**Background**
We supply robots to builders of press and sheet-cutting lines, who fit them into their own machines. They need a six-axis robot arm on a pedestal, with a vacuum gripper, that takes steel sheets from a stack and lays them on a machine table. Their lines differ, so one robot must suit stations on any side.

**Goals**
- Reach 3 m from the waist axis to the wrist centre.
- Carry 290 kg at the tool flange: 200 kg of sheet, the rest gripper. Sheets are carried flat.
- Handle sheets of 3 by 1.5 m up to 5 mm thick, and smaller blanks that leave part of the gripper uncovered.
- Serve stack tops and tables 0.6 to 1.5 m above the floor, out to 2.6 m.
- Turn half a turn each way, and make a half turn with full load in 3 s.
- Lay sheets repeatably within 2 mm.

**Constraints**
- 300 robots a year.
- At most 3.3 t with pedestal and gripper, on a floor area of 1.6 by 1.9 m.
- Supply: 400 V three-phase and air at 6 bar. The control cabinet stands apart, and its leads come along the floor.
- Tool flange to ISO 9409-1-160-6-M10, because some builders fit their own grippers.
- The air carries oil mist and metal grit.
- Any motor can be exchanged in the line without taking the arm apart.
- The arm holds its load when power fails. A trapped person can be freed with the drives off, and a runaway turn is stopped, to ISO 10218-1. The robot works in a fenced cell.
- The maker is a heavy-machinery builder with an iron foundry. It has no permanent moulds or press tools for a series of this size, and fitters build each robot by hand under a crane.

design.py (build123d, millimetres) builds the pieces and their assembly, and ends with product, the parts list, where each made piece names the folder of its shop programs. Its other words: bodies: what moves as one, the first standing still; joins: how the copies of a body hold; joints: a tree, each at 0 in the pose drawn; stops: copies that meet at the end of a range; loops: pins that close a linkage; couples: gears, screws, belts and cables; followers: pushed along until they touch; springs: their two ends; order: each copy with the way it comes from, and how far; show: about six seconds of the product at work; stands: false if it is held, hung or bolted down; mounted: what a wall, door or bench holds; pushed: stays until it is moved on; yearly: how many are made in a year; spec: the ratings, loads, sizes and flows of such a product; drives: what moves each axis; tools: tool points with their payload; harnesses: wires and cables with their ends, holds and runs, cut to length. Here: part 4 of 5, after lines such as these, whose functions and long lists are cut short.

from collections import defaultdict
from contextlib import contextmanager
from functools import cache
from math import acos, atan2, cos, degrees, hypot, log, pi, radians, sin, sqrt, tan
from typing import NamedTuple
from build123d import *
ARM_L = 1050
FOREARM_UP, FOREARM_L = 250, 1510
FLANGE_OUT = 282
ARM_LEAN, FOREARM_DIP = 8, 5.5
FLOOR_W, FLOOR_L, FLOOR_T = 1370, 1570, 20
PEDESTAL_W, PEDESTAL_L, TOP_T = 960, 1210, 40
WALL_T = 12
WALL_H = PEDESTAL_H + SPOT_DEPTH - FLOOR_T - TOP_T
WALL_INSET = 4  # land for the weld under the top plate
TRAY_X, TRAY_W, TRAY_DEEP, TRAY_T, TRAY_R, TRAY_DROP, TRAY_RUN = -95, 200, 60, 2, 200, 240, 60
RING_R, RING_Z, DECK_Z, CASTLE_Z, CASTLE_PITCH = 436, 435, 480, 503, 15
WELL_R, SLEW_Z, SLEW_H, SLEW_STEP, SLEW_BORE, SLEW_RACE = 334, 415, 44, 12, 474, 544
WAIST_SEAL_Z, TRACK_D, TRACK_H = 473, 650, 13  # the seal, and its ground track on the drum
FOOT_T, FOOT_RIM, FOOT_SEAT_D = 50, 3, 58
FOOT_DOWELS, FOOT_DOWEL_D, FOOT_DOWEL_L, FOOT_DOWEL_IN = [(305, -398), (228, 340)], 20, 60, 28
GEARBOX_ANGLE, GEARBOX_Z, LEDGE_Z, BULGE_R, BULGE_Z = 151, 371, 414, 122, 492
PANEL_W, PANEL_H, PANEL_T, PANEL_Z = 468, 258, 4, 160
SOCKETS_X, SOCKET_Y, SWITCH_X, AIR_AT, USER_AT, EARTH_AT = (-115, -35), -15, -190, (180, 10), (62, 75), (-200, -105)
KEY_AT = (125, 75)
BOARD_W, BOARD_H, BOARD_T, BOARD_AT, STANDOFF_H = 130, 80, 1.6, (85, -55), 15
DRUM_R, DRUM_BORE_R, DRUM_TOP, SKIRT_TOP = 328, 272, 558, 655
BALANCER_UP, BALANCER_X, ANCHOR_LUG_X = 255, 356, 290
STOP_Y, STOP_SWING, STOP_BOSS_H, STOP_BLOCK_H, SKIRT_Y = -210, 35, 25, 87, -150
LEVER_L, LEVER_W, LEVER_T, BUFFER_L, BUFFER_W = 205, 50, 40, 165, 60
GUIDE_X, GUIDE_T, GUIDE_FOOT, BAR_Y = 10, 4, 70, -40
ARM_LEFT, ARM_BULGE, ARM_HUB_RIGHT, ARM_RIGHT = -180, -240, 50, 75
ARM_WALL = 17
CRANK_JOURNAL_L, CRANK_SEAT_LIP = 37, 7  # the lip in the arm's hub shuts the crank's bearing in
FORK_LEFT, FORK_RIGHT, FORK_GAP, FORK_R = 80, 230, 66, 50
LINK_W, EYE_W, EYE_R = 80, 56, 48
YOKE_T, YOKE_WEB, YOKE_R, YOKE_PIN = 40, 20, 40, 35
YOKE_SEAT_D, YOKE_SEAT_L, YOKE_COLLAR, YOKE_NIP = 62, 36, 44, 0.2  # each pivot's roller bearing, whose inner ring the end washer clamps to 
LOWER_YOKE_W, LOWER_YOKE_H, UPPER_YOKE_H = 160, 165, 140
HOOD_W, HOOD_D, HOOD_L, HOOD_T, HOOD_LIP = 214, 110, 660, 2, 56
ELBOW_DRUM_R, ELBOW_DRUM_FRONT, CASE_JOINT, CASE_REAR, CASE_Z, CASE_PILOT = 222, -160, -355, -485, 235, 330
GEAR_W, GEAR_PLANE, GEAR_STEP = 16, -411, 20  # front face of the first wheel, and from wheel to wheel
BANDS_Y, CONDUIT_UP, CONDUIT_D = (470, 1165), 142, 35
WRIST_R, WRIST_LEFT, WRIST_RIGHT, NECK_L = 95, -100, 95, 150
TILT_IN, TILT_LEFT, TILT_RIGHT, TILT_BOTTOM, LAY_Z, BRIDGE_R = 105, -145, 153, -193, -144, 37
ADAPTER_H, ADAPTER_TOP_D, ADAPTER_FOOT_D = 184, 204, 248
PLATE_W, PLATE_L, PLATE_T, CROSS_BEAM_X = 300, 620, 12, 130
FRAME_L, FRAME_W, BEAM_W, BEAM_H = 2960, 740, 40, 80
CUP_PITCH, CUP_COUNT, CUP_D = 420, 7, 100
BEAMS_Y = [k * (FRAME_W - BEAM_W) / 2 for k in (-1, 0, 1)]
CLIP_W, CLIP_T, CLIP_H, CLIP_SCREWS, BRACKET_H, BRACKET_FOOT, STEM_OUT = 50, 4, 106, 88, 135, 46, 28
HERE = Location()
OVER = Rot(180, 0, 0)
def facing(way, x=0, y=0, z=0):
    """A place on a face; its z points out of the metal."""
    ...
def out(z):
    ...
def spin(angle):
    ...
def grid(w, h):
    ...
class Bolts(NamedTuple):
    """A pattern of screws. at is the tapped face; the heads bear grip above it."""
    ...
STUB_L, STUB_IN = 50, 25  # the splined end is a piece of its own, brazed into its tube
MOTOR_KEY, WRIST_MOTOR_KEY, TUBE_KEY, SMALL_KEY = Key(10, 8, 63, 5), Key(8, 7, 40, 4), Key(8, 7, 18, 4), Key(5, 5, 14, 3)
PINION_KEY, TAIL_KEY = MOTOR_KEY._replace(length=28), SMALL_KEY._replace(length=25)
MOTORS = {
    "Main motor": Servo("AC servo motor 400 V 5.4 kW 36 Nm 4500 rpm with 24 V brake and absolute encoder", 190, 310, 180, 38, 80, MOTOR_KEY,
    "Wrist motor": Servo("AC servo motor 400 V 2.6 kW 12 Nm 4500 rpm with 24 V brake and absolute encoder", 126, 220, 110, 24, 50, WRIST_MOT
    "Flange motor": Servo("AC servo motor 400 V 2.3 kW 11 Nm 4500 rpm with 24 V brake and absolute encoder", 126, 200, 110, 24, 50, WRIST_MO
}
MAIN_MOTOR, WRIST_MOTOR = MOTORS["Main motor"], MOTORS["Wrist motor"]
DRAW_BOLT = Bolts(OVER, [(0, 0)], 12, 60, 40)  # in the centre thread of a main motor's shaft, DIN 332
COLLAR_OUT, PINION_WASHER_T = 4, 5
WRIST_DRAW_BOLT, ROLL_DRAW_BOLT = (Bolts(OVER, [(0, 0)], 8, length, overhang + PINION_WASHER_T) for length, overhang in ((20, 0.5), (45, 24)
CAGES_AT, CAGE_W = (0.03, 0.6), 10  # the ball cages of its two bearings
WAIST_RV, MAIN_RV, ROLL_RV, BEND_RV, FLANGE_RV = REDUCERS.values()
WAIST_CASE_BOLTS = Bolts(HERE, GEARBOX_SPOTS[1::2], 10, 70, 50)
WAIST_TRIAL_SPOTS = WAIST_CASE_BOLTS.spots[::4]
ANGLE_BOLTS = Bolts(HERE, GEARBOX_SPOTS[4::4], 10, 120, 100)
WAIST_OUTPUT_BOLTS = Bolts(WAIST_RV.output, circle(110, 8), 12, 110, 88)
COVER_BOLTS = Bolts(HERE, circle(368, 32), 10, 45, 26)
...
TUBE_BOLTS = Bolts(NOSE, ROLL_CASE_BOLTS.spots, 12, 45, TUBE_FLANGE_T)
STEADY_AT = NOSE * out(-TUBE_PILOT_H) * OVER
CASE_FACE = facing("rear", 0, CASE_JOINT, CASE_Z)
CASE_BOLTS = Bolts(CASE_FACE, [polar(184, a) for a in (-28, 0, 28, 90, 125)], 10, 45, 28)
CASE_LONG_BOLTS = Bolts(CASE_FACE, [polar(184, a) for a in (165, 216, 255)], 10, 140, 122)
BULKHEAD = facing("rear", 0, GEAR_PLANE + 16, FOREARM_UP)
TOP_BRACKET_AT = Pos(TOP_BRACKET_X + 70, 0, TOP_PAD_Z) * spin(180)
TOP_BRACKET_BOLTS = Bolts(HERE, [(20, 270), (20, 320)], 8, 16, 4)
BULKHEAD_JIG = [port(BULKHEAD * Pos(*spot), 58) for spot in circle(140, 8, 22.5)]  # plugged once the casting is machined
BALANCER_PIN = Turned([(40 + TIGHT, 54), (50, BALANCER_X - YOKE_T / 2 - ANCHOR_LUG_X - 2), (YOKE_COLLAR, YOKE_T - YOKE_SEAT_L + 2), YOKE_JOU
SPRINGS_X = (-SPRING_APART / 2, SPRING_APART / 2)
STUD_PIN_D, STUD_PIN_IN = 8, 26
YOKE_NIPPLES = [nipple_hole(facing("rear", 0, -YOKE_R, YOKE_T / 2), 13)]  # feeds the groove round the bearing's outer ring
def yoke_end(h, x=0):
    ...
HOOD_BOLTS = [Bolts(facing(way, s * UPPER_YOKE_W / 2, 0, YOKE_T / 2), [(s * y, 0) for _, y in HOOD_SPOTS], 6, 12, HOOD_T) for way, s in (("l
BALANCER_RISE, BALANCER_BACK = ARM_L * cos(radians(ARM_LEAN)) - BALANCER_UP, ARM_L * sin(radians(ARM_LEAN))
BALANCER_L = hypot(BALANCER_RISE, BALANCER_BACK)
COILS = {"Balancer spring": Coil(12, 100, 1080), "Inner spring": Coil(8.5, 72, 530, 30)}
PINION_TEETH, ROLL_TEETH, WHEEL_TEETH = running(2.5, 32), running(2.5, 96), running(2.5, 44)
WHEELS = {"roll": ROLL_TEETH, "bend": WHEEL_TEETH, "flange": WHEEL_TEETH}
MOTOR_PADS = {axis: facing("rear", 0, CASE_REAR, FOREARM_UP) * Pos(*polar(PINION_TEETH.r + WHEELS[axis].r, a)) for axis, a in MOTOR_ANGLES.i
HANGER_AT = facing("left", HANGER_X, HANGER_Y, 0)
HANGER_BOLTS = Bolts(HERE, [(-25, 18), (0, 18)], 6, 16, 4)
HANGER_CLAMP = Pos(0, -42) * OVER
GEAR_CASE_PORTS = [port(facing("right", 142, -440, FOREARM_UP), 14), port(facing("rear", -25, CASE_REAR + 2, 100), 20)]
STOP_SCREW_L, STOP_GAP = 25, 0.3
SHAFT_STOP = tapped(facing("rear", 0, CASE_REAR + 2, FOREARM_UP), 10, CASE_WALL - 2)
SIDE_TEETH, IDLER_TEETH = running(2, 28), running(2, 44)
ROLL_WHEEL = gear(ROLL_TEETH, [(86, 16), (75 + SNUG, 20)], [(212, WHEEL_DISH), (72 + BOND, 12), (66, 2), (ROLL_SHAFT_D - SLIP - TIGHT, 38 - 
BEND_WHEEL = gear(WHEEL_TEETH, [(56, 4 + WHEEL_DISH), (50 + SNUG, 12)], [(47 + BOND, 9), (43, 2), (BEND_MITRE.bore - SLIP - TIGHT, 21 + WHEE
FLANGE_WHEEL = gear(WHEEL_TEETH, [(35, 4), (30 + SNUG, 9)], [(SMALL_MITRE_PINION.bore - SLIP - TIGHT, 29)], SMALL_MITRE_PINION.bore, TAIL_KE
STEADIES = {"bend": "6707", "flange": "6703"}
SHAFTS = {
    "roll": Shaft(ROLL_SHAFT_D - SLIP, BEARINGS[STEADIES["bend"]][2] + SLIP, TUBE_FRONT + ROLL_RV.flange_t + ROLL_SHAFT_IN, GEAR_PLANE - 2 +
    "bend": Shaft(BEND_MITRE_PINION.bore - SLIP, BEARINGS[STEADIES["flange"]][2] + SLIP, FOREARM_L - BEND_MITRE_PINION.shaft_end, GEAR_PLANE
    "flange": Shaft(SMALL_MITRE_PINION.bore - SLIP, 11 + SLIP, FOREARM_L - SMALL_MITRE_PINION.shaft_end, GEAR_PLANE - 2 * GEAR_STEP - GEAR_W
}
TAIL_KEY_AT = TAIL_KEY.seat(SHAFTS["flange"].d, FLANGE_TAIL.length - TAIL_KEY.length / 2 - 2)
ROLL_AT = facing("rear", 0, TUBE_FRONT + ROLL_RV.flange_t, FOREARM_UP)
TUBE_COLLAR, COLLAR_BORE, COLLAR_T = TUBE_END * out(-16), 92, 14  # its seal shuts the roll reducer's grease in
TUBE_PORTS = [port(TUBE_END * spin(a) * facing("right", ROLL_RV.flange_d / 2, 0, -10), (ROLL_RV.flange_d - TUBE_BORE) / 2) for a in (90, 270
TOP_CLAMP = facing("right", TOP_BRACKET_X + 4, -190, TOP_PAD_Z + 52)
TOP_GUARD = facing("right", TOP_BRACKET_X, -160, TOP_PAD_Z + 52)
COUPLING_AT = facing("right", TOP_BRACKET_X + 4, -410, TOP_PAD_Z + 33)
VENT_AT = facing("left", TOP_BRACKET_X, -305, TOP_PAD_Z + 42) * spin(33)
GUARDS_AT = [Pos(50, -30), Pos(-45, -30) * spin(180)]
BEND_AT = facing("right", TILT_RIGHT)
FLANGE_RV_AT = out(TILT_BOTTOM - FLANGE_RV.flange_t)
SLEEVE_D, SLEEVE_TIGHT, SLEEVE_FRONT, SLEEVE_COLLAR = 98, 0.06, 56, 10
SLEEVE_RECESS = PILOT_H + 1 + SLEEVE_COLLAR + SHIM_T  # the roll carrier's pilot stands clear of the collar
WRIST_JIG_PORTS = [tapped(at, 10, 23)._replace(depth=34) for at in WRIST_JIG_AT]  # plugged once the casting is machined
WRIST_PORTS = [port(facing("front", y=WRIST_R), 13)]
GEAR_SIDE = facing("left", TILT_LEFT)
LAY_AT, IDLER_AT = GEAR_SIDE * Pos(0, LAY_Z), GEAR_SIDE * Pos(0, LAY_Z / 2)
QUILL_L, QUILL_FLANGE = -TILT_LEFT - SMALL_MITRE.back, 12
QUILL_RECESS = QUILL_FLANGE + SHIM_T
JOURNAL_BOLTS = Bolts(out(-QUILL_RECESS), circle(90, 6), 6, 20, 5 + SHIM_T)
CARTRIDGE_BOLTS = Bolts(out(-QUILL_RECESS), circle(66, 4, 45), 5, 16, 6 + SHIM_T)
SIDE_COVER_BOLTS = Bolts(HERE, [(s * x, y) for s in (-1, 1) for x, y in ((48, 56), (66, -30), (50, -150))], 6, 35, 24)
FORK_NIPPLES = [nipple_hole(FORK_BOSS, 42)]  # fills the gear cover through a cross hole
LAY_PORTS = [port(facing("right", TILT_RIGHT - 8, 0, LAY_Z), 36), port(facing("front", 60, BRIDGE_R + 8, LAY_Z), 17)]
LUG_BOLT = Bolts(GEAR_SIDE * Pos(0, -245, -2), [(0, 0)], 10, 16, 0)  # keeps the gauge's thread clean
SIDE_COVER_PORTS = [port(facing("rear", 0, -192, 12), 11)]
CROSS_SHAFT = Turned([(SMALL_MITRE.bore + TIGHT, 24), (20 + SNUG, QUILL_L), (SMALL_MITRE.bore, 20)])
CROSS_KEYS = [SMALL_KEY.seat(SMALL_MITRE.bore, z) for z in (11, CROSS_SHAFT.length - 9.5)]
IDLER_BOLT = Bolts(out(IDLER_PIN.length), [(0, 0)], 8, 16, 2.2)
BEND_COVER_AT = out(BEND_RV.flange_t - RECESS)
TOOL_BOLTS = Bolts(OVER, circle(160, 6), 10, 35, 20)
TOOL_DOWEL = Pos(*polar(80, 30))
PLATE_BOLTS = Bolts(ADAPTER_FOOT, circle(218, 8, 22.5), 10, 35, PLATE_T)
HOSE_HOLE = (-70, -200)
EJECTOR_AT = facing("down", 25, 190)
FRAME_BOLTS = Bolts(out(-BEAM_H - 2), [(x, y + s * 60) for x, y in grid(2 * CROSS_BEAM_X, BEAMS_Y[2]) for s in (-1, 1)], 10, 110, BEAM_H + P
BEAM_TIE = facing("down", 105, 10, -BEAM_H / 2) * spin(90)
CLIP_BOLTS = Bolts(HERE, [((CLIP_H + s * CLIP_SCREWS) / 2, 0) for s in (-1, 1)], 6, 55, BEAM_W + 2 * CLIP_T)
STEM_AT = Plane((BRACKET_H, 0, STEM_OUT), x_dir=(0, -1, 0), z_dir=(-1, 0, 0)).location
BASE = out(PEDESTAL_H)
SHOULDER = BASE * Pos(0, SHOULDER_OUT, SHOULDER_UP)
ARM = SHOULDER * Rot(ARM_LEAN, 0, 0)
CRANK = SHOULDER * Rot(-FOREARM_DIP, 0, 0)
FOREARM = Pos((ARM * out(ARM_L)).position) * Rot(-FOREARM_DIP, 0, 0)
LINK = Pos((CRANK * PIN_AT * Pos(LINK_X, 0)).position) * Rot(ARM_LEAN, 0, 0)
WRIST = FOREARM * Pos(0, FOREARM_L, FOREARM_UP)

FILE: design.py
TILT = Pos(WRIST.position)
TOOL = TILT * out(-FLANGE_OUT)
FRAME_TOP = TOOL * out(-ADAPTER_H - PLATE_T)
BALANCER = SHOULDER * Pos(BALANCER_X, 0, BALANCER_UP) * Rot(degrees(atan2(BALANCER_BACK, BALANCER_RISE)), 0, 0)

# ================================================================ putting it together
# Socket screws are of class 12.9 and, like the plugs, go in with sealing threadlocker. Flanges round gear rooms get liquid gasket.
# "glue" is anaerobic retaining compound. Pressed keys, wrapped bushes and the hose gland are drawn without their oversize
PLACES, BODIES, WHERE = defaultdict(list), defaultdict(list), {}
JOINS, ORDER, JOINTS, COUPLES, LOOPS, STANDARD = [], [], [], [], [], {}
BENCHES = [ORDER]


def xyz(v):
    return [round(c, 6) + 0.0 for c in v]


def point(at, x=0, y=0, z=0):
    return xyz((at * Pos(x, y, z)).position)


def way(at, x=0, y=0, z=1):
    return xyz((at * Pos(x, y, z)).position - at.position)


def stand(piece, body, at, *joins):
    """Enters one copy, and its joins (other copy, kind)."""
    PLACES[piece].append(at)
    name = f"{piece}-{len(PLACES[piece])}"
    WHERE[name] = at
    BODIES[body].append(name)
    JOINS.extend([name, *join] for join in joins)
    return name


def step(names, along, travel):
    BENCHES[-1].append({"put": list(names), "from": way(along, z=1 if travel > 0 else -1), "travel": abs(travel)})
    return names


def steer(names, *moves):
    """A step of several straight moves, from the copies' place outward."""
    BENCHES[-1].append({"put": list(names), "path": list(moves)})


def fit(piece, body, at, travel, *joins, along=None):
    """One copy in a step of its own; it comes from its own +z, or -z if travel is negative."""
    return step([stand(piece, body, at, *joins)], along or at, travel)[0]


@contextmanager
def bench(name, along, travel):
    """What is fitted inside is built aside, and then goes on as one."""
    BENCHES.append([])
    yield
    steps = BENCHES.pop()
    BENCHES[-1].append({"group": name, "steps": steps})
    step(["@" + name], along, travel)


def wind_in(mitre, apex):
    """The last step turns as it goes in, so that its spiral teeth screw into their mate's."""
    mean_r = mitre.teeth.r - mitre.face / sqrt(8)
    BENCHES[-1][-1] |= {"lead": round(2 * pi * mean_r * sqrt(2) / tan(radians(mitre.spiral))), "at": point(apex)}


def screw_piece(bolts):
    piece = f"Screw M{bolts.size}x{bolts.length}"
    STANDARD[piece] = {"bought": f"ISO4762 M{bolts.size}x{bolts.length}", "finish": "zinc steel"}
    return piece


def screw(bolts, body, frame, sunk=5, singly=False):
    names = [stand(screw_piece(bolts), body, frame * p) for p in bolts.places(bolts.grip)]
    for some in [[name] for name in names] if singly else [names]:
        step(some, frame * bolts.at, bolts.length + sunk)
    return names[-1]


def plug_up(ports, body, frame, piece="Grease plug", sunk=1):
    for hole in ports:
        fit(piece, body, frame * hole.at * out(-sunk), 20)


def key_into(shaft, body, key, seats, inside=0):
    """inside: how far the seats lie down a bore."""
    piece = f"Key {key.w}x{key.h}x{key.length}"
    STANDARD[piece] = {"bought": f"parallel key DIN 6885 A {key.w}x{key.h}x{key.length}", "material": "steel C45", "finish": "steel"}
    keys, seat = [stand(piece, body, WHERE[shaft] * at, (shaft, "press")) for at in seats], WHERE[shaft] * seats[0]
    if inside:
        steer(keys, way(seat, z=key.h), way(WHERE[shaft], z=inside))
    else:
        step(keys, seat, 20)


def bearing(number, at, travel, shaft, housing, fits=("press", "glue")):
    """shaft and housing: (body, copy) of what holds each ring; fits: how it does, or None where the ring slides."""
    rings = [stand(f"Bearing {number} {ring}", body, at, *[(seat, join)] * bool(join)) for ring, (body, seat), join in zip(("inner", "outer"), (shaft, housing), fits)]
    step(rings + ([stand(f"Bearing {number} cage", housing[0], at)] if number == CAGED else []), at, travel)


def reducer(unit, at, travel, case, carrier, driven=None, turned=0):
    parts = [stand(f"{unit} case", case, at), stand(f"{unit} carrier", carrier[0], at * spin(carrier[1]))]
    return step(parts + ([stand(f"{unit} input", driven, at * spin(turned))] if driven else []), at, travel)


def motor(unit, at, body, rotor_body, turned=0):
    fixed = [stand(piece, body, at) for piece in (unit, f"{unit} brake", f"{unit} encoder")]
    rotor = stand(f"{unit} rotor", rotor_body, at * spin(turned))
    cages = [stand(f"{unit} cage", body, at * out(share * MOTORS[unit].length)) for share in CAGES_AT]
    step([*fixed, rotor, *cages], at, 100)
    return cages


def hinge(name, on, moves, at, **more):
    JOINTS.append({"name": name, "type": "hinge", "on": on, "moves": moves, "at": point(at), "axis": way(at), **more})


def geared(body, on, at, drive, ratio, between, **more):
    """A body on a hinge of its own name, which follows another joint."""
    hinge(body, on, body, at)
    COUPLES.append({"follows": body, "drive": drive, "ratio": ratio, "between": between, **more})


def summed(body, on, at, ratios, between, cages, **more):
    """A gear of a differential: its turn is the sum of a share from each joint that its mate rides on."""
    *others, last = ratios
    for drive, cage in zip(others, cages):
        share = f"{body} with {drive.split()[-1]}"
        next(copies for copies in BODIES.values() if cage in copies).remove(cage)
        BODIES[share].append(cage)
        geared(share, on, at, drive, ratios[drive], between, **more)
        on = share
    geared(body, on, at, last, ratios[last], between, **more)


def bearing_of(at, other):
    """The angle about one place's z at which another lies."""
    x, y, _ = point(at.inverse() * other)
    return degrees(atan2(y, x))


def meshed(at, teeth, mate, mate_teeth):
    """The turn about its axis that puts a gear's teeth into the gaps of its mate."""
    lag = bearing_of(mate, at * out(50)) * mate_teeth.count
    return bearing_of(at, mate * out(50)) - (180 - lag) % 360 / teeth.count


def keyed(at, to):
    """The turn about its axis that lines a keyway up with that of another piece."""
    return bearing_of(at, to * Pos(50, 0))


def build_pedestal():
    floor = fit("Floor plate", "base", HERE, 100)
    middle, walls = FLOOR_T + WALL_H / 2, []
    for piece, sides, reach in (("Side wall", ("left", "right"), PEDESTAL_W), ("End wall", ("rear", "front"), PEDESTAL_L)):
        walls += [fit(piece, "base", facing(side, z=middle) * out(reach / 2 - WALL_INSET - WALL_T), 100, *[(other, "weld") for other in (floor, *walls)]) for side in sides]
    fit("Top plate", "base", out(FLOOR_T + WALL_H), 100, *[(wall, "weld") for wall in walls])
    wall_y = WALL_INSET - PEDESTAL_L / 2
    tray = fit("Tray floor", "base", facing("rear", TRAY_X, wall_y, FLOOR_T + TRAY_H) * spin(-90), 100, (walls[2], "weld"))
    for x, travel in ((-TRAY_W / 2, 50), (TRAY_W / 2 + TRAY_T, -50)):
        fit("Tray side", "base", facing("left", TRAY_X + x, wall_y, FLOOR_T), travel, (tray, "weld"))
    for piece, z in (("Anchor stud", 60), ("Anchor washer", FLOOR_T), ("Anchor nut", FLOOR_T + 3)):
        step([stand(piece, "base", Pos(x, y, z)) for x, y in ANCHORS], HERE, 70)


def build_waist():
    at, ring = BASE * GEARBOX, BASE * spin(GEARBOX_ANGLE)
    pinion_at = at * WAIST_RV.output * OVER
    turned = meshed(pinion_at, WAIST_TEETH, ring, SLEW_TEETH)
    dowel, diamond = (BASE * Pos(x, y, -FOOT_DOWEL_IN) for x, y in FOOT_DOWELS)
    for piece, place in (("Foot dowel", dowel), ("Diamond pin", diamond * spin(bearing_of(diamond, dowel)))):
        fit(piece, "base", place, 50, ("Top plate-1", "press"))
    with bench("base with turret", HERE, 200):
        fit("Base", "base", BASE, 200)
        plug_up(WELL_PORTS, "base", BASE)
        fit("Waist seal", "base", BASE * out(WAIST_SEAL_Z), 50, ("Base-1", "press"))
        with bench("turret", HERE, 150):
            fit("Turret", "turret", BASE, 100)
            plug_up(DRUM_PORTS, "turret", BASE, "Drum plug")
            plug_up(DRUM_NIPPLES, "turret", BASE, "Grease nipple", 0)
            _, wheel = step([stand("Slewing ring inner", "base", BASE), stand("Slewing ring outer", "turret", ring)], HERE, -100)
            screw(TURRET_BOLTS, "turret", BASE)
        for place in SLEW_BOLTS.places(SLEW_BOLTS.grip):
            steer([stand(screw_piece(SLEW_BOLTS), "base", BASE * place)], [0, 0, 67], xyz((-place.position.X, 60 - place.position.Y, 0)), [0, 0, 200])
        with bench("waist reducer", at, 200):
            case, carrier, driven = reducer("Waist reducer", at, 100, "base", ("waist pinion", -turned), "waist input")
            fit("Eccentric ring", "base", BASE * ECCENTRIC_AT * out(-WAIST_RV.body_l), -70, (case, "glue"))
            pinion = fit("Waist pinion", "waist pinion", pinion_at * spin(turned), 30)
            screw(WAIST_OUTPUT_BOLTS, "waist pinion", at * spin(-turned))
            mitre = fit("Waist mitre gear", "waist input", at * out(APEX) * OVER, -60, (driven, "press"))
        for spots in (WAIST_TRIAL_SPOTS, [spot for spot in WAIST_CASE_BOLTS.spots if spot not in WAIST_TRIAL_SPOTS]):  # the mesh is set between the two
            screw(WAIST_CASE_BOLTS._replace(spots=spots), "base", at)
        with bench("angle housing", at, 200):
            housing = fit("Angle housing", "base", at, 200)
            plug_up(ANGLE_PORTS, "base", at)
            fit("Tie mount", "base", at * ANGLE_TIE, 20)
            screw(TIE_BOLTS, "base", at * ANGLE_TIE)
        screw(ANGLE_BOLTS, "base", at)
    for place in FOOT_BOLTS.places():
        fit("Washer M24", "base", BASE * place * out(FOOT_T), 20)
        fit("Foot bolt", "base", BASE * place * out(FOOT_BOLTS.grip), 95)
    apex = at * MOTOR_APEX
    turned = meshed(apex, WAIST_MITRE.teeth, WHERE[mitre], WAIST_MITRE.teeth)
    shaft_at = apex * spin(turned)
    fit("Mesh shim", "base", apex * out(SHIM_Z), 50)
    with bench("waist input shaft", apex, 260):
        cartridge = fit("Pinion cartridge", "base", apex * out(PINION_FRONT), 100)
        rings = ("waist rotor", "Waist mitre pinion-1"), ("base", cartridge), ("press", "press")
        bearing("32008", apex * out(PINION_FRONT), -30, *rings)
        driver = fit("Waist mitre pinion", "waist rotor", shaft_at, -150)
        bearing("32008", apex * out(PINION_REAR - 19), 140, *rings)
        fit("Shaft nut", "waist rotor", shaft_at * out(PINION_REAR), 120)
        key_into(driver, "waist rotor", PINION_KEY, [PINION_KEY_AT], 120)
        fit("Motor sleeve", "waist rotor", shaft_at * out(PINION_NUT), 110, (driver, "press"))
        fit("Motor seal", "base", apex * out(PINION_MOUTH - 10), 30, (cartridge, "press"))
    wind_in(WAIST_MITRE_PINION, apex)
    screw(PINION_BOLTS, "base", apex)
    motor("Main motor", at * WAIST_MOTOR_AT, "base", "waist rotor", turned)
    screw(MAIN_MOTOR.bolts, "base", at * WAIST_MOTOR_AT)
    with bench("cable guide", HERE, 100):
        fit("Cable guide", "turret", BASE * GUIDE_AT, 50)
        for piece, place in zip(CLAMPS, GUIDE_CLAMPS_AT):
            clamp(piece, "turret", BASE * place, GUIDE_T)
    screw(GUIDE_BOLTS, "turret", BASE * GUIDE_AT)
    hinge("waist", "base", "turret", BASE * out(SLEW_Z + 28), range=[-180, 180])
    geared("waist pinion", "base", at * OVER, "waist", -SLEW_TEETH.count / WAIST_TEETH.count, [pinion, wheel])
    geared("waist input", "base", at * OVER, "waist pinion", WAIST_RV.ratio, [driven, carrier], unit=True)
    geared("waist rotor", "base", at * WAIST_MOTOR_AT, "waist input", -1, [driver, mitre])


def build_waist_stop():
    top, boss = BASE * out(DRUM_TOP), BASE * STOP_BOSS
    lever = boss * out(4) * spin(-STOP_SWING)
    fit("Washer M24", "turret", boss, 30)
    with bench("stop lever", HERE, 100):
        fit("Stop lever", "stop lever", lever, 50)
        for at in BUFFERS_AT:
            step([stand(piece, "stop lever", lever * at) for piece in ("Buffer back", "Buffer rubber")], lever * at, 30)
            screw(BUFFER_BOLTS, "stop lever", lever * at, BUFFER_W)
    fit("Stop pin", "turret", boss * out(-STOP_PIN_IN), 100)
    step([stand("Stop block", "turret", top * at) for at in STOPS_AT], HERE, 100)
    fit("Turret rail", "turret", top * out(STOP_BLOCK_H), 30)
    screw(RAIL_BOLTS, "turret", top)
    fit("Stop dog", "base", BASE * out(CASTLE_Z), 80, along=facing("front"))
    screw(DOG_BOLTS, "base", BASE * out(CASTLE_Z))
    hinge("stop lever", "turret", "stop lever", lever * out(LEVER_T / 2), range=STOP_RANGE)


def clamp(piece, body, at, wall):
    fit(piece, body, at, 20)
    screw(clamp_bolts(HERE, wall), body, at)

def build_shoulder():
    with bench("lower arm", ARM, 500):
        arm = fit("Lower arm", "arm", ARM, 100)
        for at in ARM_CLAMPS_AT:
            fit("Arm clamp", "arm", ARM * at, 260)
            screw(clamp_bolts(at, ARM_WALL + 3), "arm", ARM)
        for ear in EARS:
            fit("Ear seal", "arm", ARM * ear * out(-EAR_SEAL), 60, (arm, "press"))
            bearing("32016", ARM * ear * out(-EAR_SEAT), 50, ("forearm", "Elbow pin-1"), ("arm", arm), (None, "press"))
            fit("Elbow seal", "arm", ARM * ear * out(-11), 20, (arm, "press"))
        plug_up(EAR_NIPPLES, "arm", ARM, "Grease nipple", 0)
        screw(WINDOW_BOLTS, "arm", ARM)
        fit("Crank buffer", "arm", ARM * CRANK_BUFFER_AT, 20)
        screw(CRANK_BUFFER_BOLTS, "arm", ARM * CRANK_BUFFER_AT, 60)
        with bench("crank", SIDE, 60):
            crank = fit("Crank", "crank", CRANK, 60, along=SIDE)
            bearing("23020", ARM * facing("right", ARM_HUB_RIGHT - CRANK_JOURNAL_L), -50, ("crank", crank), ("arm", arm), ("press", None))
    hinge("shoulder", "turret", "arm", BASE * LEFT_DRIVE * out(-50), range=[ARM_LEAN - 75, ARM_LEAN + 95])
    # The elbow's range is the parallelogram's, against the lower arm; with the shoulder it makes 275 degrees.
    hinge("elbow", "arm", "crank", SHOULDER * facing("right", ARM_HUB_RIGHT - CRANK_JOURNAL_L / 2), range=[ARM_LEAN + FOREARM_DIP - 55, ARM_LEAN + FOREARM_DIP + 50])
    for joint, body, at, turned in (("shoulder", "arm", BASE * LEFT_DRIVE, -ARM_LEAN), ("elbow", "crank", BASE * RIGHT_DRIVE, -FOREARM_DIP)):
        _, carrier = reducer("Main reducer", at, 160, "turret", (body, turned))
        screw(MAIN_OUTPUT_BOLTS, body, at * spin(turned))
        cover = fit("Shoulder cover", "turret", at, 40)
        screw(COVER_BOLTS, "turret", at)
        plug_up(COVER_PORTS, "turret", at)
        fit("Motor seal", "turret", at * out(COVER_PAD - 18), 30, (cover, "press"))
        pad = at * out(COVER_PAD) * spin(180)
        with bench(f"{joint} motor", at, 140):
            cages = motor("Main motor", pad, "turret", f"{joint} rotor")
            driven = fit("Main reducer input", f"{joint} rotor", pad * out(-MAIN_MOTOR.shaft_l - DRAW_BOLT.grip), -90)
            screw(DRAW_BOLT, f"{joint} rotor", pad * out(-MAIN_MOTOR.shaft_l))
        screw(MAIN_MOTOR.bolts, "turret", pad)
        summed(f"{joint} rotor", "turret", pad, {"shoulder": -MAIN_RV.ratio} | {joint: MAIN_RV.ratio}, [driven, carrier], cages, unit=True)
    for at in CHEEK_TIES:
        fit("Tie mount", "turret", BASE * at, 20)
        screw(TIE_BOLTS, "turret", BASE * at)


def build_elbow():
    housing = fit("Elbow housing", "forearm", FOREARM, 300)
    plug_up(BULKHEAD_JIG, "forearm", FOREARM)
    for cheek_at, spacer in zip(CHEEKS[::-1], ("Long spacer", "Short spacer")):
        at = FOREARM * cheek_at
        if spacer == "Short spacer":
            fit("Elbow pin", "forearm", FOREARM * facing("left", FORK_RIGHT - 9), 480, ("Elbow cap-1", "glue"))
        fit(spacer, "forearm", at * out(-CAP_IN) * OVER, -200, *[(housing, "glue")] * (spacer == "Long spacer"))
        fit("Elbow cap", "forearm", at * out(-CAP_IN), 50, *[("Elbow pin-1", "glue")] * (spacer == "Short spacer"))
        screw(CAP_BOLTS, "forearm", at)
        fit("Trunnion", "forearm", at * out(CAP_OUT), 20)
        screw(TRUNNION_BOLTS, "forearm", at * out(CAP_OUT))
    with bench("rear link", facing("rear"), 200):
        link = fit("Rear link", "link", LINK, 100)
        for k, (body, z) in enumerate((("crank", 0), ("forearm", ARM_L))):
            for side in ("left", "right"):
                bearing("32008", LINK * facing(side, z=z) * out(EYE_W / 2 - 19), 30, (body, f"Link pin-{k + 1}"), ("link", link), (None, "press"))
        plug_up(LINK_NIPPLES, "link", LINK, "Grease nipple", 0)
    for body, frame in (("crank", CRANK), ("forearm", FOREARM)):
        fit("Link pin", body, frame * PIN_RIGHT * LINK_PIN_AT, 130)
        screw(PIN_BOLTS, body, frame * PIN_RIGHT)
        fit("Pin cap", body, frame * PIN_LEFT * spin(180) * out(-PIN_SHANK), 55)
        screw(PIN_CAP_BOLTS, body, frame * PIN_RIGHT * LINK_PIN_AT, 15)
    hinge("elbow pivot", "arm", "forearm", FOREARM * SIDE)
    hinge("link pivot", "crank", "link", LINK * SIDE)
    LOOPS.append({"between": ["link", "forearm"], "at": point(LINK, z=ARM_L), "axis": way(SIDE)})


def build_balancer():
    pin = fit("Balancer pin", "turret", BASE * ANCHOR_LUG * out(-54), 70, ("Turret-1", "press"))
    lower_at, upper_at = BALANCER * SIDE * out(-YOKE_T / 2), BALANCER * out(BALANCER_L) * SIDE * spin(180) * out(-YOKE_T / 2)

    yokes = [("Lower yoke", "lower yoke", lower_at, LOWER_YOKE_H), ("Upper yoke", "upper yoke", upper_at, UPPER_YOKE_H)]
    with bench("balancer", SIDE, 80):
        coils = [stand(name, "lower yoke", lower_at * yoke_end(LOWER_YOKE_H, x) * out(c.inset)) for name, c in COILS.items() for x in SPRINGS_X]
        step(coils + [stand("Spring plug", body, at * yoke_end(h, x)) for _, body, at, h in yokes for x in SPRINGS_X], BALANCER, 100)
        for (piece, body, at, h), journal in zip(yokes, (("turret", pin), ("forearm", "Trunnion-1"))):
            yoke = fit(piece, body, at, -60, along=at * yoke_end(h))
            bearing("5007", at * out(YOKE_T - YOKE_SEAT_L), 50, journal, (body, yoke), (None, "press"))
            plug_up(YOKE_NIPPLES, body, at, "Grease nipple", 0)
            step([stand("Stud pin", body, at * Pos(x, h - STUD_PIN_IN), (yoke, "press")) for x in SPRINGS_X], at, 50)
    right, left = PLACES["Trunnion"]
    for body, end in (("turret", WHERE[pin] * out(BALANCER_PIN.length + YOKE_NIP)), ("forearm", right * out(TRUNNION.length + YOKE_NIP)), ("forearm", left * out(TRUNNION.length))):
        fit("End washer", body, end, 20)
        screw(YOKE_BOLT, body, end)
    cover = stand("Spring cover", "upper yoke", upper_at * Pos(HOOD_W / 2 - HOOD_LIP, 0, (YOKE_T - HOOD_D) / 2))
    step([cover], BALANCER, HOOD_L + 30)
    for bolts in HOOD_BOLTS:
        screw(bolts, "upper yoke", upper_at)
    hinge("balancer pivot", "turret", "lower yoke", BALANCER * SIDE)
    JOINTS.append({"name": "balancer stroke", "type": "slide", "on": "lower yoke", "moves": "upper yoke", "at": point(BALANCER, z=BALANCER_L / 2), "axis": way(BALANCER), "range": [-4, 304]})
    LOOPS.append({"between": ["upper yoke", "forearm"], "at": point(BALANCER, z=BALANCER_L), "axis": way(SIDE)})


def quill(piece, at, body, turned):
    """A sleeve with two bearings and a cross shaft: a mitre gear at the inner end, a spur gear at the outer."""
    sleeve = fit(piece, "fork", at * out(-QUILL_L), 100)
    apex = at * out(TILT_LEFT) * spin(turned)
    shaft = fit("Cross shaft", body, apex * out(SMALL_MITRE.back - 24), 160)
    for z, travel in ((-QUILL_L, -50), (-12, 50)):
        bearing("6004", at * out(z), travel, (body, shaft), ("fork", sleeve))
    key_into(shaft, body, SMALL_KEY, CROSS_KEYS)
    return fit("Flange mitre gear", body, apex, -40, (shaft, "press")), shaft


def build_wrist():
    fit("Steady ring", "forearm", FOREARM * STEADY_AT, -40)
    tube = fit("Forearm tube", "forearm", FOREARM, 60, along=FOREARM * NOSE)
    screw(TUBE_BOLTS, "forearm", FOREARM, singly=True)
    fit("Pin seal", "forearm", FOREARM * TUBE_COLLAR * out(-10), 40, (tube, "press"))
    plug_up(TUBE_PORTS, "forearm", FOREARM)
    apex, roll_at, bend_at, flange_at = WRIST * END, FOREARM * ROLL_AT, TILT * BEND_AT, TILT * FLANGE_RV_AT
    tilted, side, small = -FOREARM_DIP, TILT * GEAR_SIDE, SMALL_MITRE.teeth
    with bench("wrist", FOREARM * NOSE, 100):
        body = fit("Wrist body", "wrist", WRIST, 100)
        plug_up(WRIST_JIG_PORTS, "wrist", WRIST, sunk=9)
        plug_up(WRIST_PORTS, "wrist", WRIST)
        fit("Sleeve shim", "wrist", apex * out(NECK_L - SLEEVE_RECESS), 30)
        with bench("bevel sleeve", apex, 180):
            bend_driver = fit("Bend mitre pinion", "bend shaft", apex, -60)
            for z in (SLEEVE_FRONT, SLEEVE_FRONT + 16):
                bearing("6010", apex * out(z), 90, ("bend shaft", bend_driver), ("wrist", "Bevel sleeve-1"))
            fit("Bevel sleeve", "wrist", apex * out(SLEEVE_FRONT), 90, (body, "press"))
            with bench("flange pinion", apex, -80):
                flange_driver = fit("Flange mitre pinion", "flange shaft", apex, -30)
                for number, back in (("6906", SMALL_MITRE.back), ("6805", SMALL_MITRE_PINION.back)):
                    bearing(number, apex * out(back - BEARINGS[number][3]), 70, ("flange shaft", flange_driver), ("bend shaft", bend_driver))
        _, roll_carrier, roll_input = reducer("Roll reducer", roll_at, 40, "forearm", ("wrist", 0), "roll shaft")
        screw(ROLL_OUTPUT_BOLTS, "wrist", roll_at, 45)
        bearing("6014", WRIST * facing("left", WRIST_LEFT + 20), 40, ("fork", "Wrist journal-1"), ("wrist", body))
        fork = fit("Wrist fork", "fork", TILT, -320)
        plug_up(LAY_PORTS, "fork", TILT)
        plug_up(FORK_NIPPLES, "fork", TILT, "Grease nipple", 0)
        screw(LUG_BOLT, "fork", TILT)
        fit("Journal shim", "fork", side * out(-QUILL_RECESS), 30)
        with bench("wrist journal", side, 150):
            cross_mitre, cross = quill("Wrist journal", side, "cross shaft", meshed(side * out(TILT_LEFT), small, apex, small))
        screw(JOURNAL_BOLTS, "fork", side)
        upper_at = WHERE[cross] * out(CROSS_SHAFT.length) * OVER
        idler_at = TILT * IDLER_AT * out(20) * OVER
        idler_at *= spin(meshed(idler_at, IDLER_TEETH, upper_at, SIDE_TEETH))
        lower_at = TILT * LAY_AT * out(20) * OVER
        lower_at *= spin(meshed(lower_at, SIDE_TEETH, idler_at, IDLER_TEETH))
        fit("Cartridge shim", "fork", TILT * LAY_AT * out(-QUILL_RECESS), 30)
        with bench("lay cartridge", side, 150):
            lay_mitre, lay = quill("Lay cartridge", TILT * LAY_AT, "lay shaft", keyed(TILT * LAY_AT, lower_at))
        screw(CARTRIDGE_BOLTS, "fork", TILT * LAY_AT)
        upper = fit("Side gear", "cross shaft", upper_at, -30, (cross, "press"))
        lower = fit("Side gear", "lay shaft", lower_at, -30, (lay, "press"))
        pin = fit("Idler pin", "fork", TILT * IDLER_AT * out(-23), 40, (fork, "press"))
        with bench("idler", side, 30):
            idler = fit("Idler gear", "idler", idler_at, 30)
            bearing("6004", idler_at * out(1), -20, ("fork", pin), ("idler", idler), ("glue", "press"))
        fit("Idler washer", "fork", TILT * IDLER_AT * out(19), 20)
        screw(IDLER_BOLT, "fork", WHERE[pin])
        fit("Gear cover", "fork", side, 40)
        plug_up(SIDE_COVER_PORTS, "fork", side)
        screw(SIDE_COVER_BOLTS, "fork", side)
        turned = meshed(TILT * SIDE, BEND_MITRE.teeth, apex, BEND_MITRE.teeth)
        with bench("bend reducer", bend_at, 140):
            bend_case, _, bend_input = reducer("Bend reducer", bend_at, 100, "fork", ("wrist", tilted), "bend input", turned)
            bend_mitre = fit("Bend mitre gear", "bend input", TILT * SIDE * spin(turned), -60, (bend_input, "press"))
        wind_in(BEND_MITRE, TILT)
        screw(BEND_OUTPUT_BOLTS, "wrist", WRIST * BEND_AT, 45)
        step([stand("Case pin", "fork", bend_at * Pos(*spot, -CASE_PIN_IN), (fork, "press"), (bend_case, "press")) for spot in CASE_PINS], bend_at, 60)
        screw(BEND_CASE_BOLTS, "fork", bend_at, 15)
        fit("Bend cover", "fork", bend_at * BEND_COVER_AT, 20)
        screw(BEND_COVER_BOLTS, "fork", bend_at)
        down = TILT * out(LAY_Z) * OVER
        turned = meshed(down, small, WHERE[lay_mitre], small)
        with bench("flange reducer", down, 60):
            _, flange_carrier, flange_input = reducer("Flange reducer", flange_at, 100, "fork", ("tool", 0), "flange input", -turned)
            flange_mitre = fit("Flange mitre gear", "flange input", down * spin(turned), -40, (flange_input, "press"))
        screw(FLANGE_CASE_BOLTS, "fork", flange_at, 55)
        fit("Tool flange", "tool", TOOL, -20)
        screw(FLANGE_OUTPUT_BOLTS, "tool", flange_at)
    screw(ROLL_CASE_BOLTS, "forearm", roll_at, singly=True)
    # The bare wrist's roll and flange have no stop and turn many times round; the gripper's hose allows half a turn each way.
    hinge("roll", "forearm", "wrist", roll_at, range=[-180, 180])
    hinge("bend", "wrist", "fork", TILT * SIDE, range=[90 - FOREARM_DIP - 125, 90 - FOREARM_DIP + 125])
    hinge("flange", "fork", "tool", flange_at * out(30) * OVER, range=[-180, 180])
    geared("roll shaft", "forearm", FOREARM * BULKHEAD, "roll", -ROLL_RV.ratio, [roll_input, roll_carrier], unit=True)
    geared("bend input", "wrist", bend_at * out(-20), "bend", BEND_RV.ratio, [bend_input, bend_case], unit=True)
    geared("bend shaft", "wrist", apex * out(72), "bend input", -1, [bend_driver, bend_mitre])
    geared("flange input", "fork", flange_at * out(30) * OVER, "flange", -FLANGE_RV.ratio, [flange_input, flange_carrier], unit=True)
    geared("lay shaft", "fork", TILT * LAY_AT * out(-50), "flange input", -1, [lay_mitre, flange_mitre])
    geared("idler", "fork", TILT * IDLER_AT * out(13), "lay shaft", -SIDE_TEETH.count / IDLER_TEETH.count, [idler, lower])
    geared("cross shaft", "fork", side * out(-50), "idler", -IDLER_TEETH.count / SIDE_TEETH.count, [upper, idler])
    summed("flange shaft", "wrist", apex * out(40), {"bend": 1, "cross shaft": -1}, [flange_driver, cross_mitre], ["Bearing 6906 cage-1"])


def build_wrist_drives():
    carriers = (("6015", "forearm", "Elbow housing-1"), ("6910", "roll shaft", "Roll wheel-1"), ("6906", "bend shaft", "Bend wheel-1"))
    for k, (axis, wheel, (number, *housing)) in enumerate(zip(SHAFTS, (ROLL_WHEEL, BEND_WHEEL, FLANGE_WHEEL), carriers)):
        s, body, name = SHAFTS[axis], f"{axis} shaft", axis.capitalize()
        at, wheel_at = (FOREARM * facing("rear", 0, y, FOREARM_UP) for y in (s.front - STUB_L, GEAR_PLANE - k * GEAR_STEP - GEAR_W))
        with bench(body, at, s.front - s.rear):
            shaft = fit(f"{name} shaft", body, at, 100)
            fit(f"{name} spline", body, at * out(-STUB_L), -40, (shaft, "solder"))  # silver-brazed by torch
            rear = fit(f"{name} tail", body, at * out(s.length - STUB_IN), 40, (shaft, "solder")) if s.tail else shaft
            if axis == "roll":
                bearing("6011", FOREARM * STEADY_AT * out(4), s.length / 2, (body, shaft), ("forearm", "Steady ring-1"), ("glue", "press"))
            else:
                for share, travel in ((1 / 3, -s.length / 2), (2 / 3, s.length / 2)):
                    bearing(STEADIES[axis], at * out(round(share * s.length)), travel, (body, shaft), housing, ("glue", None))
            key_into(rear, body, s.key, [TAIL_KEY_AT if s.tail else s.key_at])
            with bench(f"{axis} wheel", at, 80):
                hub = fit(f"{name} wheel", body, wheel_at * OVER, -60, (rear, "press"))
                bearing(number, wheel_at * out(-wheel.shape.length), -30, (body, hub), housing)
    fit("Gear case", "forearm", FOREARM, 140, along=FOREARM * CASE_FACE)
    plug_up(GEAR_CASE_PORTS, "forearm", FOREARM)
    for bolts in (CASE_BOLTS, CASE_LONG_BOLTS):
        screw(bolts, "forearm", FOREARM)
    fit("Stop screw", "forearm", FOREARM * facing("rear", 0, SHAFTS["flange"].rear - STOP_GAP - STOP_SCREW_L, FOREARM_UP), 30)
    fit("Stop nut", "forearm", FOREARM * SHAFT_STOP.at, 20)
    for k, (axis, unit, pinion, sockets) in enumerate((("roll", "Wrist motor", "Roll pinion", 90), ("bend", "Wrist motor", "Motor pinion", 180), ("flange", "Flange motor", "Motor pinion", 90))):
        pad, wheel = FOREARM * MOTOR_PADS[axis] * spin(sockets), f"{axis.capitalize()} wheel-1"
        at = pad * out(CASE_REAR - GEAR_PLANE + k * GEAR_STEP)
        turned = meshed(at, PINION_TEETH, WHERE[wheel] * OVER, WHEELS[axis])
        with bench(f"{axis} motor", pad, 100):
            cages = motor(unit, pad, "forearm", f"{axis} rotor", turned)
            rotor, shaft_end, bolt = f"{axis} rotor", pad * spin(turned) * out(-WRIST_MOTOR.shaft_l), WRIST_DRAW_BOLT if k else ROLL_DRAW_BOLT
            if axis == "bend":
                fit("Pinion spacer", rotor, pad * spin(turned) * out(-COLLAR_OUT - GEAR_STEP), -70)
            driver = fit(pinion, rotor, at * spin(turned), -70, (BODIES[rotor][0], "glue"))
            if axis == "flange":
                fit("Pinion spacer", rotor, shaft_end * out(PINION_WASHER_T - bolt.grip), -30)
            fit("Pinion washer", rotor, shaft_end * out(-bolt.grip), -20)
            screw(bolt, rotor, shaft_end)
        screw(WRIST_MOTOR.bolts, "forearm", pad)
        turns = ["roll", "flange shaft with bend"][:k] + [f"{axis} shaft"]
        summed(f"{axis} rotor", "forearm", pad, dict.fromkeys(turns, -WHEELS[axis].count / PINION_TEETH.count), [driver, wheel], cages)
    fit("Hose bracket", "forearm", FOREARM * TOP_BRACKET_AT, 30)
    screw(TOP_BRACKET_BOLTS, "forearm", FOREARM * TOP_BRACKET_AT)
    fit("Edge guard", "forearm", FOREARM * TOP_GUARD, 20, ("Hose bracket-1", "clamp"), along=FOREARM * NOSE)
    clamp("Conduit clamp", "forearm", FOREARM * TOP_CLAMP, 4)
    fit("Air coupling", "forearm", FOREARM * COUPLING_AT, 30)
    screw(COUPLING_BOLTS, "forearm", FOREARM * COUPLING_AT)
    fit("Vent valve", "forearm", FOREARM * VENT_AT, 30)
    screw(VENT_BOLTS, "forearm", FOREARM * VENT_AT)
    with bench("cable hanger", FOREARM * HANGER_AT, 150):
        hanger = fit("Cable hanger", "forearm", FOREARM * HANGER_AT, 30)
        for at in GUARDS_AT:
            fit("Edge guard", "forearm", WHERE[hanger] * at, 20, (hanger, "clamp"), along=WHERE[hanger] * at * SIDE)
        clamp("Arm clamp", "forearm", FOREARM * HANGER_AT * HANGER_CLAMP, 4)
    screw(HANGER_BOLTS, "forearm", FOREARM * HANGER_AT)
    for y in BANDS_Y:
        at = FOREARM * facing("front", 0, y, FOREARM_UP)
        for piece, travel in (("Conduit saddle", 120), ("Conduit strap", -120)):
            fit(piece, "forearm", at, travel, ("Forearm tube-1", "clamp"), along=FOREARM)
        screw(BAND_BOLTS, "forearm", at)


CUP_STEMS = []


def build_gripper():
    fit("Tool dowel", "tool", TOOL * TOOL_DOWEL * out(-10), -20, ("Tool flange-1", "press"))
    fit("Gripper adapter", "tool", TOOL, -30)
    step([stand("Hard washer", "tool", TOOL * p) for p in TOOL_BOLTS.places(TOOL_BOLTS.grip - 2)], HERE, -20)
    screw(TOOL_BOLTS, "tool", TOOL)
    level = FRAME_TOP * out(-BEAM_H / 2)
    with bench("gripper", HERE, -100):
        with bench("gripper frame", HERE, 100):
            beams = [fit("Middle beam", "tool", level, 100)]
            ends = [fit("End beam", "tool", level * spin(a) * Pos(0, (FRAME_L - BEAM_W) / 2), 100, (beams[0], "weld")) for a in (90, 270)]
            beams += [fit("Side beam", "tool", level * spin(a) * Pos(0, BEAMS_Y[2]), 100, *[(end, "weld") for end in ends]) for a in (180, 0)]
            for x, y in grid(2 * CROSS_BEAM_X, BEAMS_Y[2]):
                fit("Cross beam", "tool", level * Pos(x, y) * spin(90), 100, (beams[0], "weld"), (beams[1 + (y > 0)], "weld"))
            step([stand("Beam sleeve", "tool", FRAME_TOP * p, (f"Cross beam-{k // 2 + 1}", "weld")) for k, p in enumerate(FRAME_BOLTS.places(2))], HERE, 90)
        cups = [level * facing("front", CUP_PITCH * (k - CUP_COUNT // 2), y + BEAM_W / 2, CLIP_H / 2) * spin(-90) for y in BEAMS_Y for k in range(CUP_COUNT)]
        clips = [at * out(CLIP_T) * OVER for at in cups]
        step([stand("Cup bracket", "tool", at) for at in cups], cups[0], 60)
        step([stand("Clamp plate", "tool", at * out(CLIP_T + BEAM_W)) for at in clips], clips[0], 20)
        step([stand(screw_piece(CLIP_BOLTS), "tool", at * p) for at in clips for p in CLIP_BOLTS.places(CLIP_BOLTS.grip)], clips[0], 60)
        step([stand("Lock nut M6", "tool", at * p * OVER) for at in clips for p in CLIP_BOLTS.places()], clips[0], -15)
        CUP_STEMS.extend(step([stand("Cup stem" if 0 < k % CUP_COUNT < CUP_COUNT - 1 else "End stem", "tool", at * STEM_AT) for k, at in enumerate(cups)], HERE, -40))
        step([stand("Stem nut", "tool", at * STEM_AT * out(CLIP_T)) for at in cups], HERE, 26)
        step([stand(piece, "tool", at * STEM_AT * out(-STEM_L)) for at in cups for piece in ("Cup plate", "Cup lip")], HERE, -20)
        fit("Gripper plate", "tool", FRAME_TOP, 50)
        screw(FRAME_BOLTS, "tool", FRAME_TOP)
        for piece, z in (("Washer M10", 0), ("Nut M10", -8.4)):
            step([stand(piece, "tool", FRAME_TOP * p) for p in FRAME_BOLTS.places(z)], HERE, -25)
        fit("Ejector block", "tool", FRAME_TOP * EJECTOR_AT, 120)
        screw(EJECTOR_BOLTS, "tool", FRAME_TOP * EJECTOR_AT)
        nut = fit("Rivet nut", "tool", WHERE["Cross beam-1"] * BEAM_TIE, 20, ("Cross beam-1", "crimp"))
        fit("Tie mount", "tool", WHERE[nut] * out(1), 20)
        screw(TIE_BOLTS, "tool", WHERE[nut] * out(1))
        fit("Hose gland", "tool", FRAME_TOP * Pos(*HOSE_HOLE), 30, ("Gripper plate-1", "press"))
    screw(PLATE_BOLTS, "tool", TOOL)


def build_panel():
    at = BASE * PANEL_AT
    face = at * out(PANEL_T)
    with bench("connector panel", at, 80):
        fit("Connector panel", "base", at, 30)
        for piece, place, bolts in [*(("Panel socket", (x, SOCKET_Y), SOCKET_BOLTS) for x in SOCKETS_X), ("Brake switches", (SWITCH_X, 0), SWITCH_BOLTS)]:
            fit(piece, "base", face * Pos(*place), 30)
            screw(bolts, "base", face * Pos(*place))
        for piece, place in (("Air inlet", AIR_AT), ("User socket", USER_AT), ("Release key", KEY_AT), ("Earth stud", EARTH_AT)):
            fit(piece, "base", face * Pos(*place), 30)
        board = at * Pos(*BOARD_AT) * OVER
        step([stand("Standoff", "base", board * Pos(*spot)) for spot in BOARD_SPOTS], board, 20)
        screw(Bolts(HERE, BOARD_SPOTS, 3, 8, PANEL_T), "base", board * OVER)
        fit("Brake board", "base", board * out(STANDOFF_H), 30)
        screw(Bolts(out(STANDOFF_H), BOARD_SPOTS, 3, 8, BOARD_T), "base", board)
    screw(PANEL_BOLTS, "base", at)
    for k, x in enumerate(SOCKETS_X):
        fit("Cable hood", "base", face * Pos(x, SOCKET_Y), 40, (f"Panel socket-{k + 1}", "snap"))


SERVOS = {  # joint: its motor's copy and body
    "waist": ("Main motor-1", "base"),
    "shoulder": ("Main motor-2", "turret"),
    "elbow": ("Main motor-3", "turret"),
    "roll": ("Wrist motor-1", "forearm"),
    "bend": ("Wrist motor-2", "forearm"),
    "flange": ("Flange motor-1", "forearm"),
}
PLUGS, CLOSED = {}, {}

def plug_in():
    steer([stand("Base clamp", "base", BASE * BASE_CLAMP)], [0, 0, 40], [0, -300, 0])
    for joint, (name, body) in SERVOS.items():
        mouths = [WHERE[name] * mouth for mouth in MOTORS[name.rpartition("-")[0]].sockets()]
        PLUGS[joint] = step([stand("Motor plug", body, at) for at in mouths], mouths[0], 15)


def close_clamps():
    """The harnesses lie in the open saddles, with their plugs on."""
    steer([stand("Base clamp", "base", BASE * BASE_CLAMP * out(2 * CLAMP_UP) * OVER)], [0, 0, 40], [0, -300, 0])
    CLOSED["Base clamp-1"] = screw(BASE_CLAMP_BOLTS, "base", BASE * BASE_CLAMP)
    for body, name in [(body, name) for body, names in BODIES.items() for name in names if name.rpartition("-")[0] in CLAMPS]:
        fit(name.rpartition("-")[0] + " cap", body, WHERE[name], 230 if body == "arm" else 40)
        CLOSED[name] = screw(CLAMP_CAP_BOLTS, body, WHERE[name], 15)


for stage in (build_pedestal, build_waist, build_waist_stop, build_shoulder, build_elbow, build_balancer, build_wrist, build_wrist_drives, build_gripper, plug_in, close_clamps, build_panel):
    stage()


# ================================================================ wiring
# The controller stands in a cabinet of its own, with the six servo drivers, the contactors and the stop button that cuts them.
# The links have no guards of their own: the robot works in a fenced cell, whose gate switch lies in that stop circuit.
#   400 V three-phase, one driver an axis: power socket -> motors 1 to 3 (4 x 6) and 4 to 6 (4 x 1.5), each with its earth core;
#       they take 26 and 10 A without end at full holding torque, and 2.5 times that for under a second;
#       the ETFE cores bear 39 and 16 A, and 31 A side by side where shoulder and elbow hold the full load
#   24 V 6 A, kept up by a 7 Ah battery in the cabinet: signal socket -> brake board, fused 6.3 A -> key switch -> release switches; a brake opens only while both are held
#   24 V brake outputs of the drivers: signal socket -> brake board -> brakes 1 to 3 (1 A) and 4 to 6 (0.6 A), by a pair of 0.5 in each motor's hybrid cable
#   8 V 0.15 A encoder supply and data of each driver: signal socket -> encoders, screened pairs
#   24 V 1 A and the gripper's suction and blow-off outputs and vacuum inputs, three of each: user socket -> coupling on the elbow -> ejector block
#   Air, 6 bar: inlet -> coupling on the elbow, with a vent valve for service -> ejector block; vacuum from there to each row of cups
BRAKE_AMPS = dict(zip(SERVOS, (1, 1, 1, 0.6, 0.6, 0.6)))
PHASES = {"U": "brown", "V": "black", "W": "grey", "PE": "green-yellow"}
ENCODER_CORES = {"8V": "red", "RETURN": "blue", "DATA+": "grey", "DATA-": "pink", "CLOCK+": "violet", "CLOCK-": "yellow"}
GRIPPER_NETS = ["USER 24V", "USER 0V"] + [f"{use} {zone}" for use in ("SUCK", "RELEASE", "VACUUM") for zone in (1, 2, 3)]
GRIPPER_CORES = dict(zip(GRIPPER_NETS, ("brown", "blue", "white", "green", "pink", "yellow", "black", "grey", "red", "violet", "orange")))
TAILS = dict(zip(SERVOS, ((325, 270), (365, 370), (330, 325), (140, 105), (130, 160), (137, 102))))  # from each motor's last hold to its plugs
VACUUM_FEEDS = [(640, 675), (330, 410), (300, 425)]  # from the ejector block to the two halves of each row
HOSE_SLACK = 12  # from cup to cup, so that each plunger can rise alone
HOSE_RISE = 250  # the rear row's outer hoses rise to the top of their beam, and are taped there
PANEL_FACE = BASE * PANEL_AT * out(PANEL_T)


def end(copy, by, at, **more):
    """Where a cable leaves a copy, along the z of a place on it."""
    return {"on": copy, "by": by, "at": point(WHERE[copy] * at), "out": way(WHERE[copy] * at), **more}


def gripped(copy, at=facing("right", z=CLAMP_UP)):
    return {"by": copy, "at": point(WHERE[copy] * at), "along": way(WHERE[copy] * at)} | ({"after": CLOSED[copy]} if copy in CLOSED else {})


def tied(copy, d):
    return {"tie": copy, "at": point(WHERE[copy], 19, 0, 9 + d / 2), "along": way(WHERE[copy], 1, 0, 0)}


def breakout(frame, at, along):
    return {"at": point(frame, *at), "along": way(frame, *along)}


def led(frame, *points):
    return [point(frame, *p) for p in points]


def hose(start, stop, d=10, colour="blue"):
    return {"kind": f"{colour} PU hose", "d": d, "from": start, "to": stop}


def gripper_cable(start, stop):
    cores = [[net, str(pin), str(pin), colour, 1 if pin < 3 else 0.1] for pin, (net, colour) in enumerate(GRIPPER_CORES.items(), 1)]
    return {"kind": "12x0.25 robot cable", "d": 7.4, "from": start, "to": stop, "cores": cores}


def motor_lines(n, joint):
    """The cores of axis n's hybrid cable: net, where it starts behind the panel, mm2, colour and amps."""
    size, amps = (6, 26) if n <= 3 else (1.5, 10)
    power = [(net + str(n) * (k < 4), f"power.{4 * n - 4 + k}", size, colour, amps * (k < 4)) for k, (net, colour) in enumerate(PHASES.items(), 1)]
    return power + [(f"BRAKE{n}", f"brakes.{n}", 0.5, "white", BRAKE_AMPS[joint]), ("GND", f"brakes.{n + 6}", 0.5, "blue", BRAKE_AMPS[joint])]


def motor_tails(n, joint):
    """Behind the panel the jacket ends: phases and earth go on to the power socket, the brake pair to the board."""
    return [[net, start, f"jackets.{6 * n - 6 + k}", f"{size} mm2 {colour} PTFE 600 V", amps] for k, (net, start, size, colour, amps) in enumerate(motor_lines(n, joint), 1)]


def motor_cables(n, joint):
    """One round cable for each plug of axis n: power with the brake pair, and encoder."""
    size, d = (6, 12.5) if n <= 3 else (1.5, 8.8)
    power = [[net, str(6 * n - 6 + k), str(k), f"{colour} {mm2} mm2", amps] for k, (net, _, mm2, colour, amps) in enumerate(motor_lines(n, joint), 1)]
    encoder = [[f"E{n} {net}", str(6 * n - 6 + k), str(k), colour, 0.15] for k, (net, colour) in enumerate(ENCODER_CORES.items(), 1)]
    return [
        {"kind": f"4x{size} + 2x0.5 screened ETFE hybrid robot cable", "d": d, "from": "jackets", "to": f"{joint} power", "cores": power},
        {"kind": "6x0.14 screened robot cable, twisted pairs", "d": 5, "from": "signal", "to": f"{joint} encoder", "cores": encoder},
    ]


def robot_harness():
    inside = out(-18) * OVER
    ends = {
        "power": end("Panel socket-1", "lead", inside),
        "signal": end("Panel socket-2", "lead", Pos(0, 25) * inside),
        "brakes": {"board": "Brake board-1", "ref": "J3"},
        "jackets": {"by": "strip", **breakout(BASE, (10, -345, 72), (-0.3, -1, 0.1))},
        "user": end("User socket-1", "lead", out(-14) * OVER),
        "air": end("Air inlet-1", "fitting", out(-20) * OVER),
        "elbow air": end("Air coupling-1", "fitting", facing("left", -42, 19, 14)),
        "elbow user": end("Air coupling-1", "M12 12", facing("left", -25, 0, 14)),
    }
    for joint, plugs in PLUGS.items():
        for use, poles, plug in zip(("power", "encoder"), (6, 12), plugs):
            ends[f"{joint} {use}"] = end(plug, f"M23 {poles}", out(PLUG_L), drawn=plug, keyed="coded insert and axis number") | {"on": SERVOS[joint][0]}
        ends[f"{joint} power"] |= {"amps": 30, "mm2": 6}
    holds = {
        "base": gripped("Base clamp-1"),
        "turret": gripped("Trunk clamp-1"),
        **{name: gripped(f"Arm clamp-{k}") for k, name in enumerate(("guide", "arm foot", "arm head", "hanger"), 1)},
        **{name: tied(f"Tie mount-{k}", 16) for k, name in enumerate(("waist", "shoulder", "elbow"), 1)},
        "roll": breakout(FOREARM, (-6, -535, 190), (0, 0, -1)),
        "bend": breakout(FOREARM, (-9, -512, 175), (0, 0, -1)),
        "flange": breakout(FOREARM, (-11, -518, 395), (0, 0, -1)),
        "supply": breakout(FOREARM, (-105, -620, 365), (0.15, 1, 0.8)),
    }
    runs = [
        {"via": ["power", 225, "jackets"], "cover": "ties"},
        {"via": ["brakes", 205, "jackets"], "cover": "sleeve"},
        ["jackets", 61, "base"],
        {"via": ["signal", 290, "base"], "cover": "ties"},
        ["user", 320, "base"],
        ["air", 330, "base"],
        {"via": ["base", 650, *led(BASE, (-90, -60, 225), (-255, -64, 272)), "waist"], "cover": "ties"},
        ["base", 1165, *led(BASE, (70, -20, 60), (130, 130, 130), (70, 130, 330), (-20, 70, 560)), "turret"],
        {"via": ["turret", 735, *led(BASE, (-100, 60, 860), (-190, 150, 725), (-290, 185, 700), (-340, 270, 750)), "shoulder"], "cover": "ties"},
        {"via": ["turret", 820, *led(BASE, (12, 55, 860), (110, 75, 860), (185, 150, 725), (290, 185, 700), (340, 270, 750)), "elbow"], "cover": "ties"},
        {"via": ["turret", 285, *led(BASE, (-25, 85, 900)), "guide"], "cover": "ties"},
        ["guide", 1005, *led(ARM, (-45, -90, -150), (-55, 10, 0), (-60, 60, 200), (-75, 65, 400)), "arm foot"],
        {"via": ["arm foot", 111, "arm head"], "cover": "ties"},
        ["arm head", 792, *led(ARM, (-65, 0, 840), (-58, -90, 975), (-70, -230, 1060)), "hanger"],
        {"via": ["hanger", 805, *led(FOREARM, (-55, -580, -65), (-25, -720, 20), (-8, -740, 170), (-6, -630, 255)), "roll"], "cover": "ties"},
        {"via": ["hanger", 1020, *led(FOREARM, (-70, -600, -60), (-65, -740, 50), (-60, -745, 240), (-50, -620, 335), (-25, -520, 290)), "bend"], "cover": "ties"},
        {"via": ["hanger", 1050, *led(FOREARM, (-60, -600, -82), (-45, -750, 20), (-35, -770, 210), (-28, -700, 360), (-15, -590, 450)), "flange"], "cover": "ties"},
        {"via": ["hanger", 740, *led(FOREARM, (-100, -600, -45), (-110, -705, 45), (-110, -738, 150), (-110, -718, 265)), "supply"], "cover": "ties"},
        ["supply", 240, "elbow air"],
        ["supply", 210, "elbow user"],
        *[[joint, length, f"{joint} {use}"] for joint, lengths in TAILS.items() for use, length in zip(("power", "encoder"), lengths)],
    ]
    cables = [cable for n, joint in enumerate(SERVOS, 1) for cable in motor_cables(n, joint)] + [hose("air", "elbow air"), gripper_cable("user", "elbow user")]
    wires = [wire for n, joint in enumerate(SERVOS, 1) for wire in motor_tails(n, joint)]
    return {"name": "Robot", "after": "Motor plug-12", "ends": ends, "holds": holds, "runs": runs, "wires": wires, "cables": cables}


def panel_harnesses():
    lines = list(enumerate(BRAKE_AMPS.values(), 1))
    rails = [("GND", 7, "blue"), ("GND", 8, "blue"), ("+24V", 9, "red"), ("+24V", 10, "red")]
    return [
        {
            "name": "Brake supply",
            "after": "Brake board-1",
            "ends": {"socket": end("Panel socket-2", "lead", Pos(0, -35, -18) * OVER), "board": {"board": "Brake board-1", "ref": "J1"}},
            "runs": [["socket", 115, "board"]],
            "wires": [[f"DRIVER{n}", f"socket.{n}", f"board.{n}", "0.5 mm2 white", amps] for n, amps in lines] + [[net, f"socket.{n}", f"board.{n}", f"0.75 mm2 {colour}", 2.4] for net, n, colour in rails],
        },
        {
            "name": "Brake switches",
            "after": "Brake board-1",
            "ends": {"switches": end("Brake switches-1", "lead", out(-10) * OVER), "board": {"board": "Brake board-1", "ref": "J2"}},
            "runs": [{"via": ["switches", 355, *led(PANEL_FACE, (-160, -70, -60), (0, -95, -85)), "board"], "cover": "sleeve"}],
            "wires": [[f"RELEASE{n}", f"switches.{n}", f"board.{n}", "0.75 mm2 orange", amps] for n, amps in lines] + [["KEYED", f"switches.{n}", f"board.{n}", "0.75 mm2 red", 2.4] for n in (7, 8)],
        },
        {
            "name": "Release key",
            "after": "Brake board-1",
            "ends": {"key": end("Release key-1", "lead", out(-24) * OVER), "board": {"board": "Brake board-1", "ref": "J4"}},
            "runs": [{"via": ["key", 215, "board"], "cover": "sleeve"}],
            "wires": [[net, f"key.{n}", f"board.{n}", "0.75 mm2 red", 2.4] for n, net in enumerate(["KEYED", "FUSED"] * 2, 1)],
        },
    ]
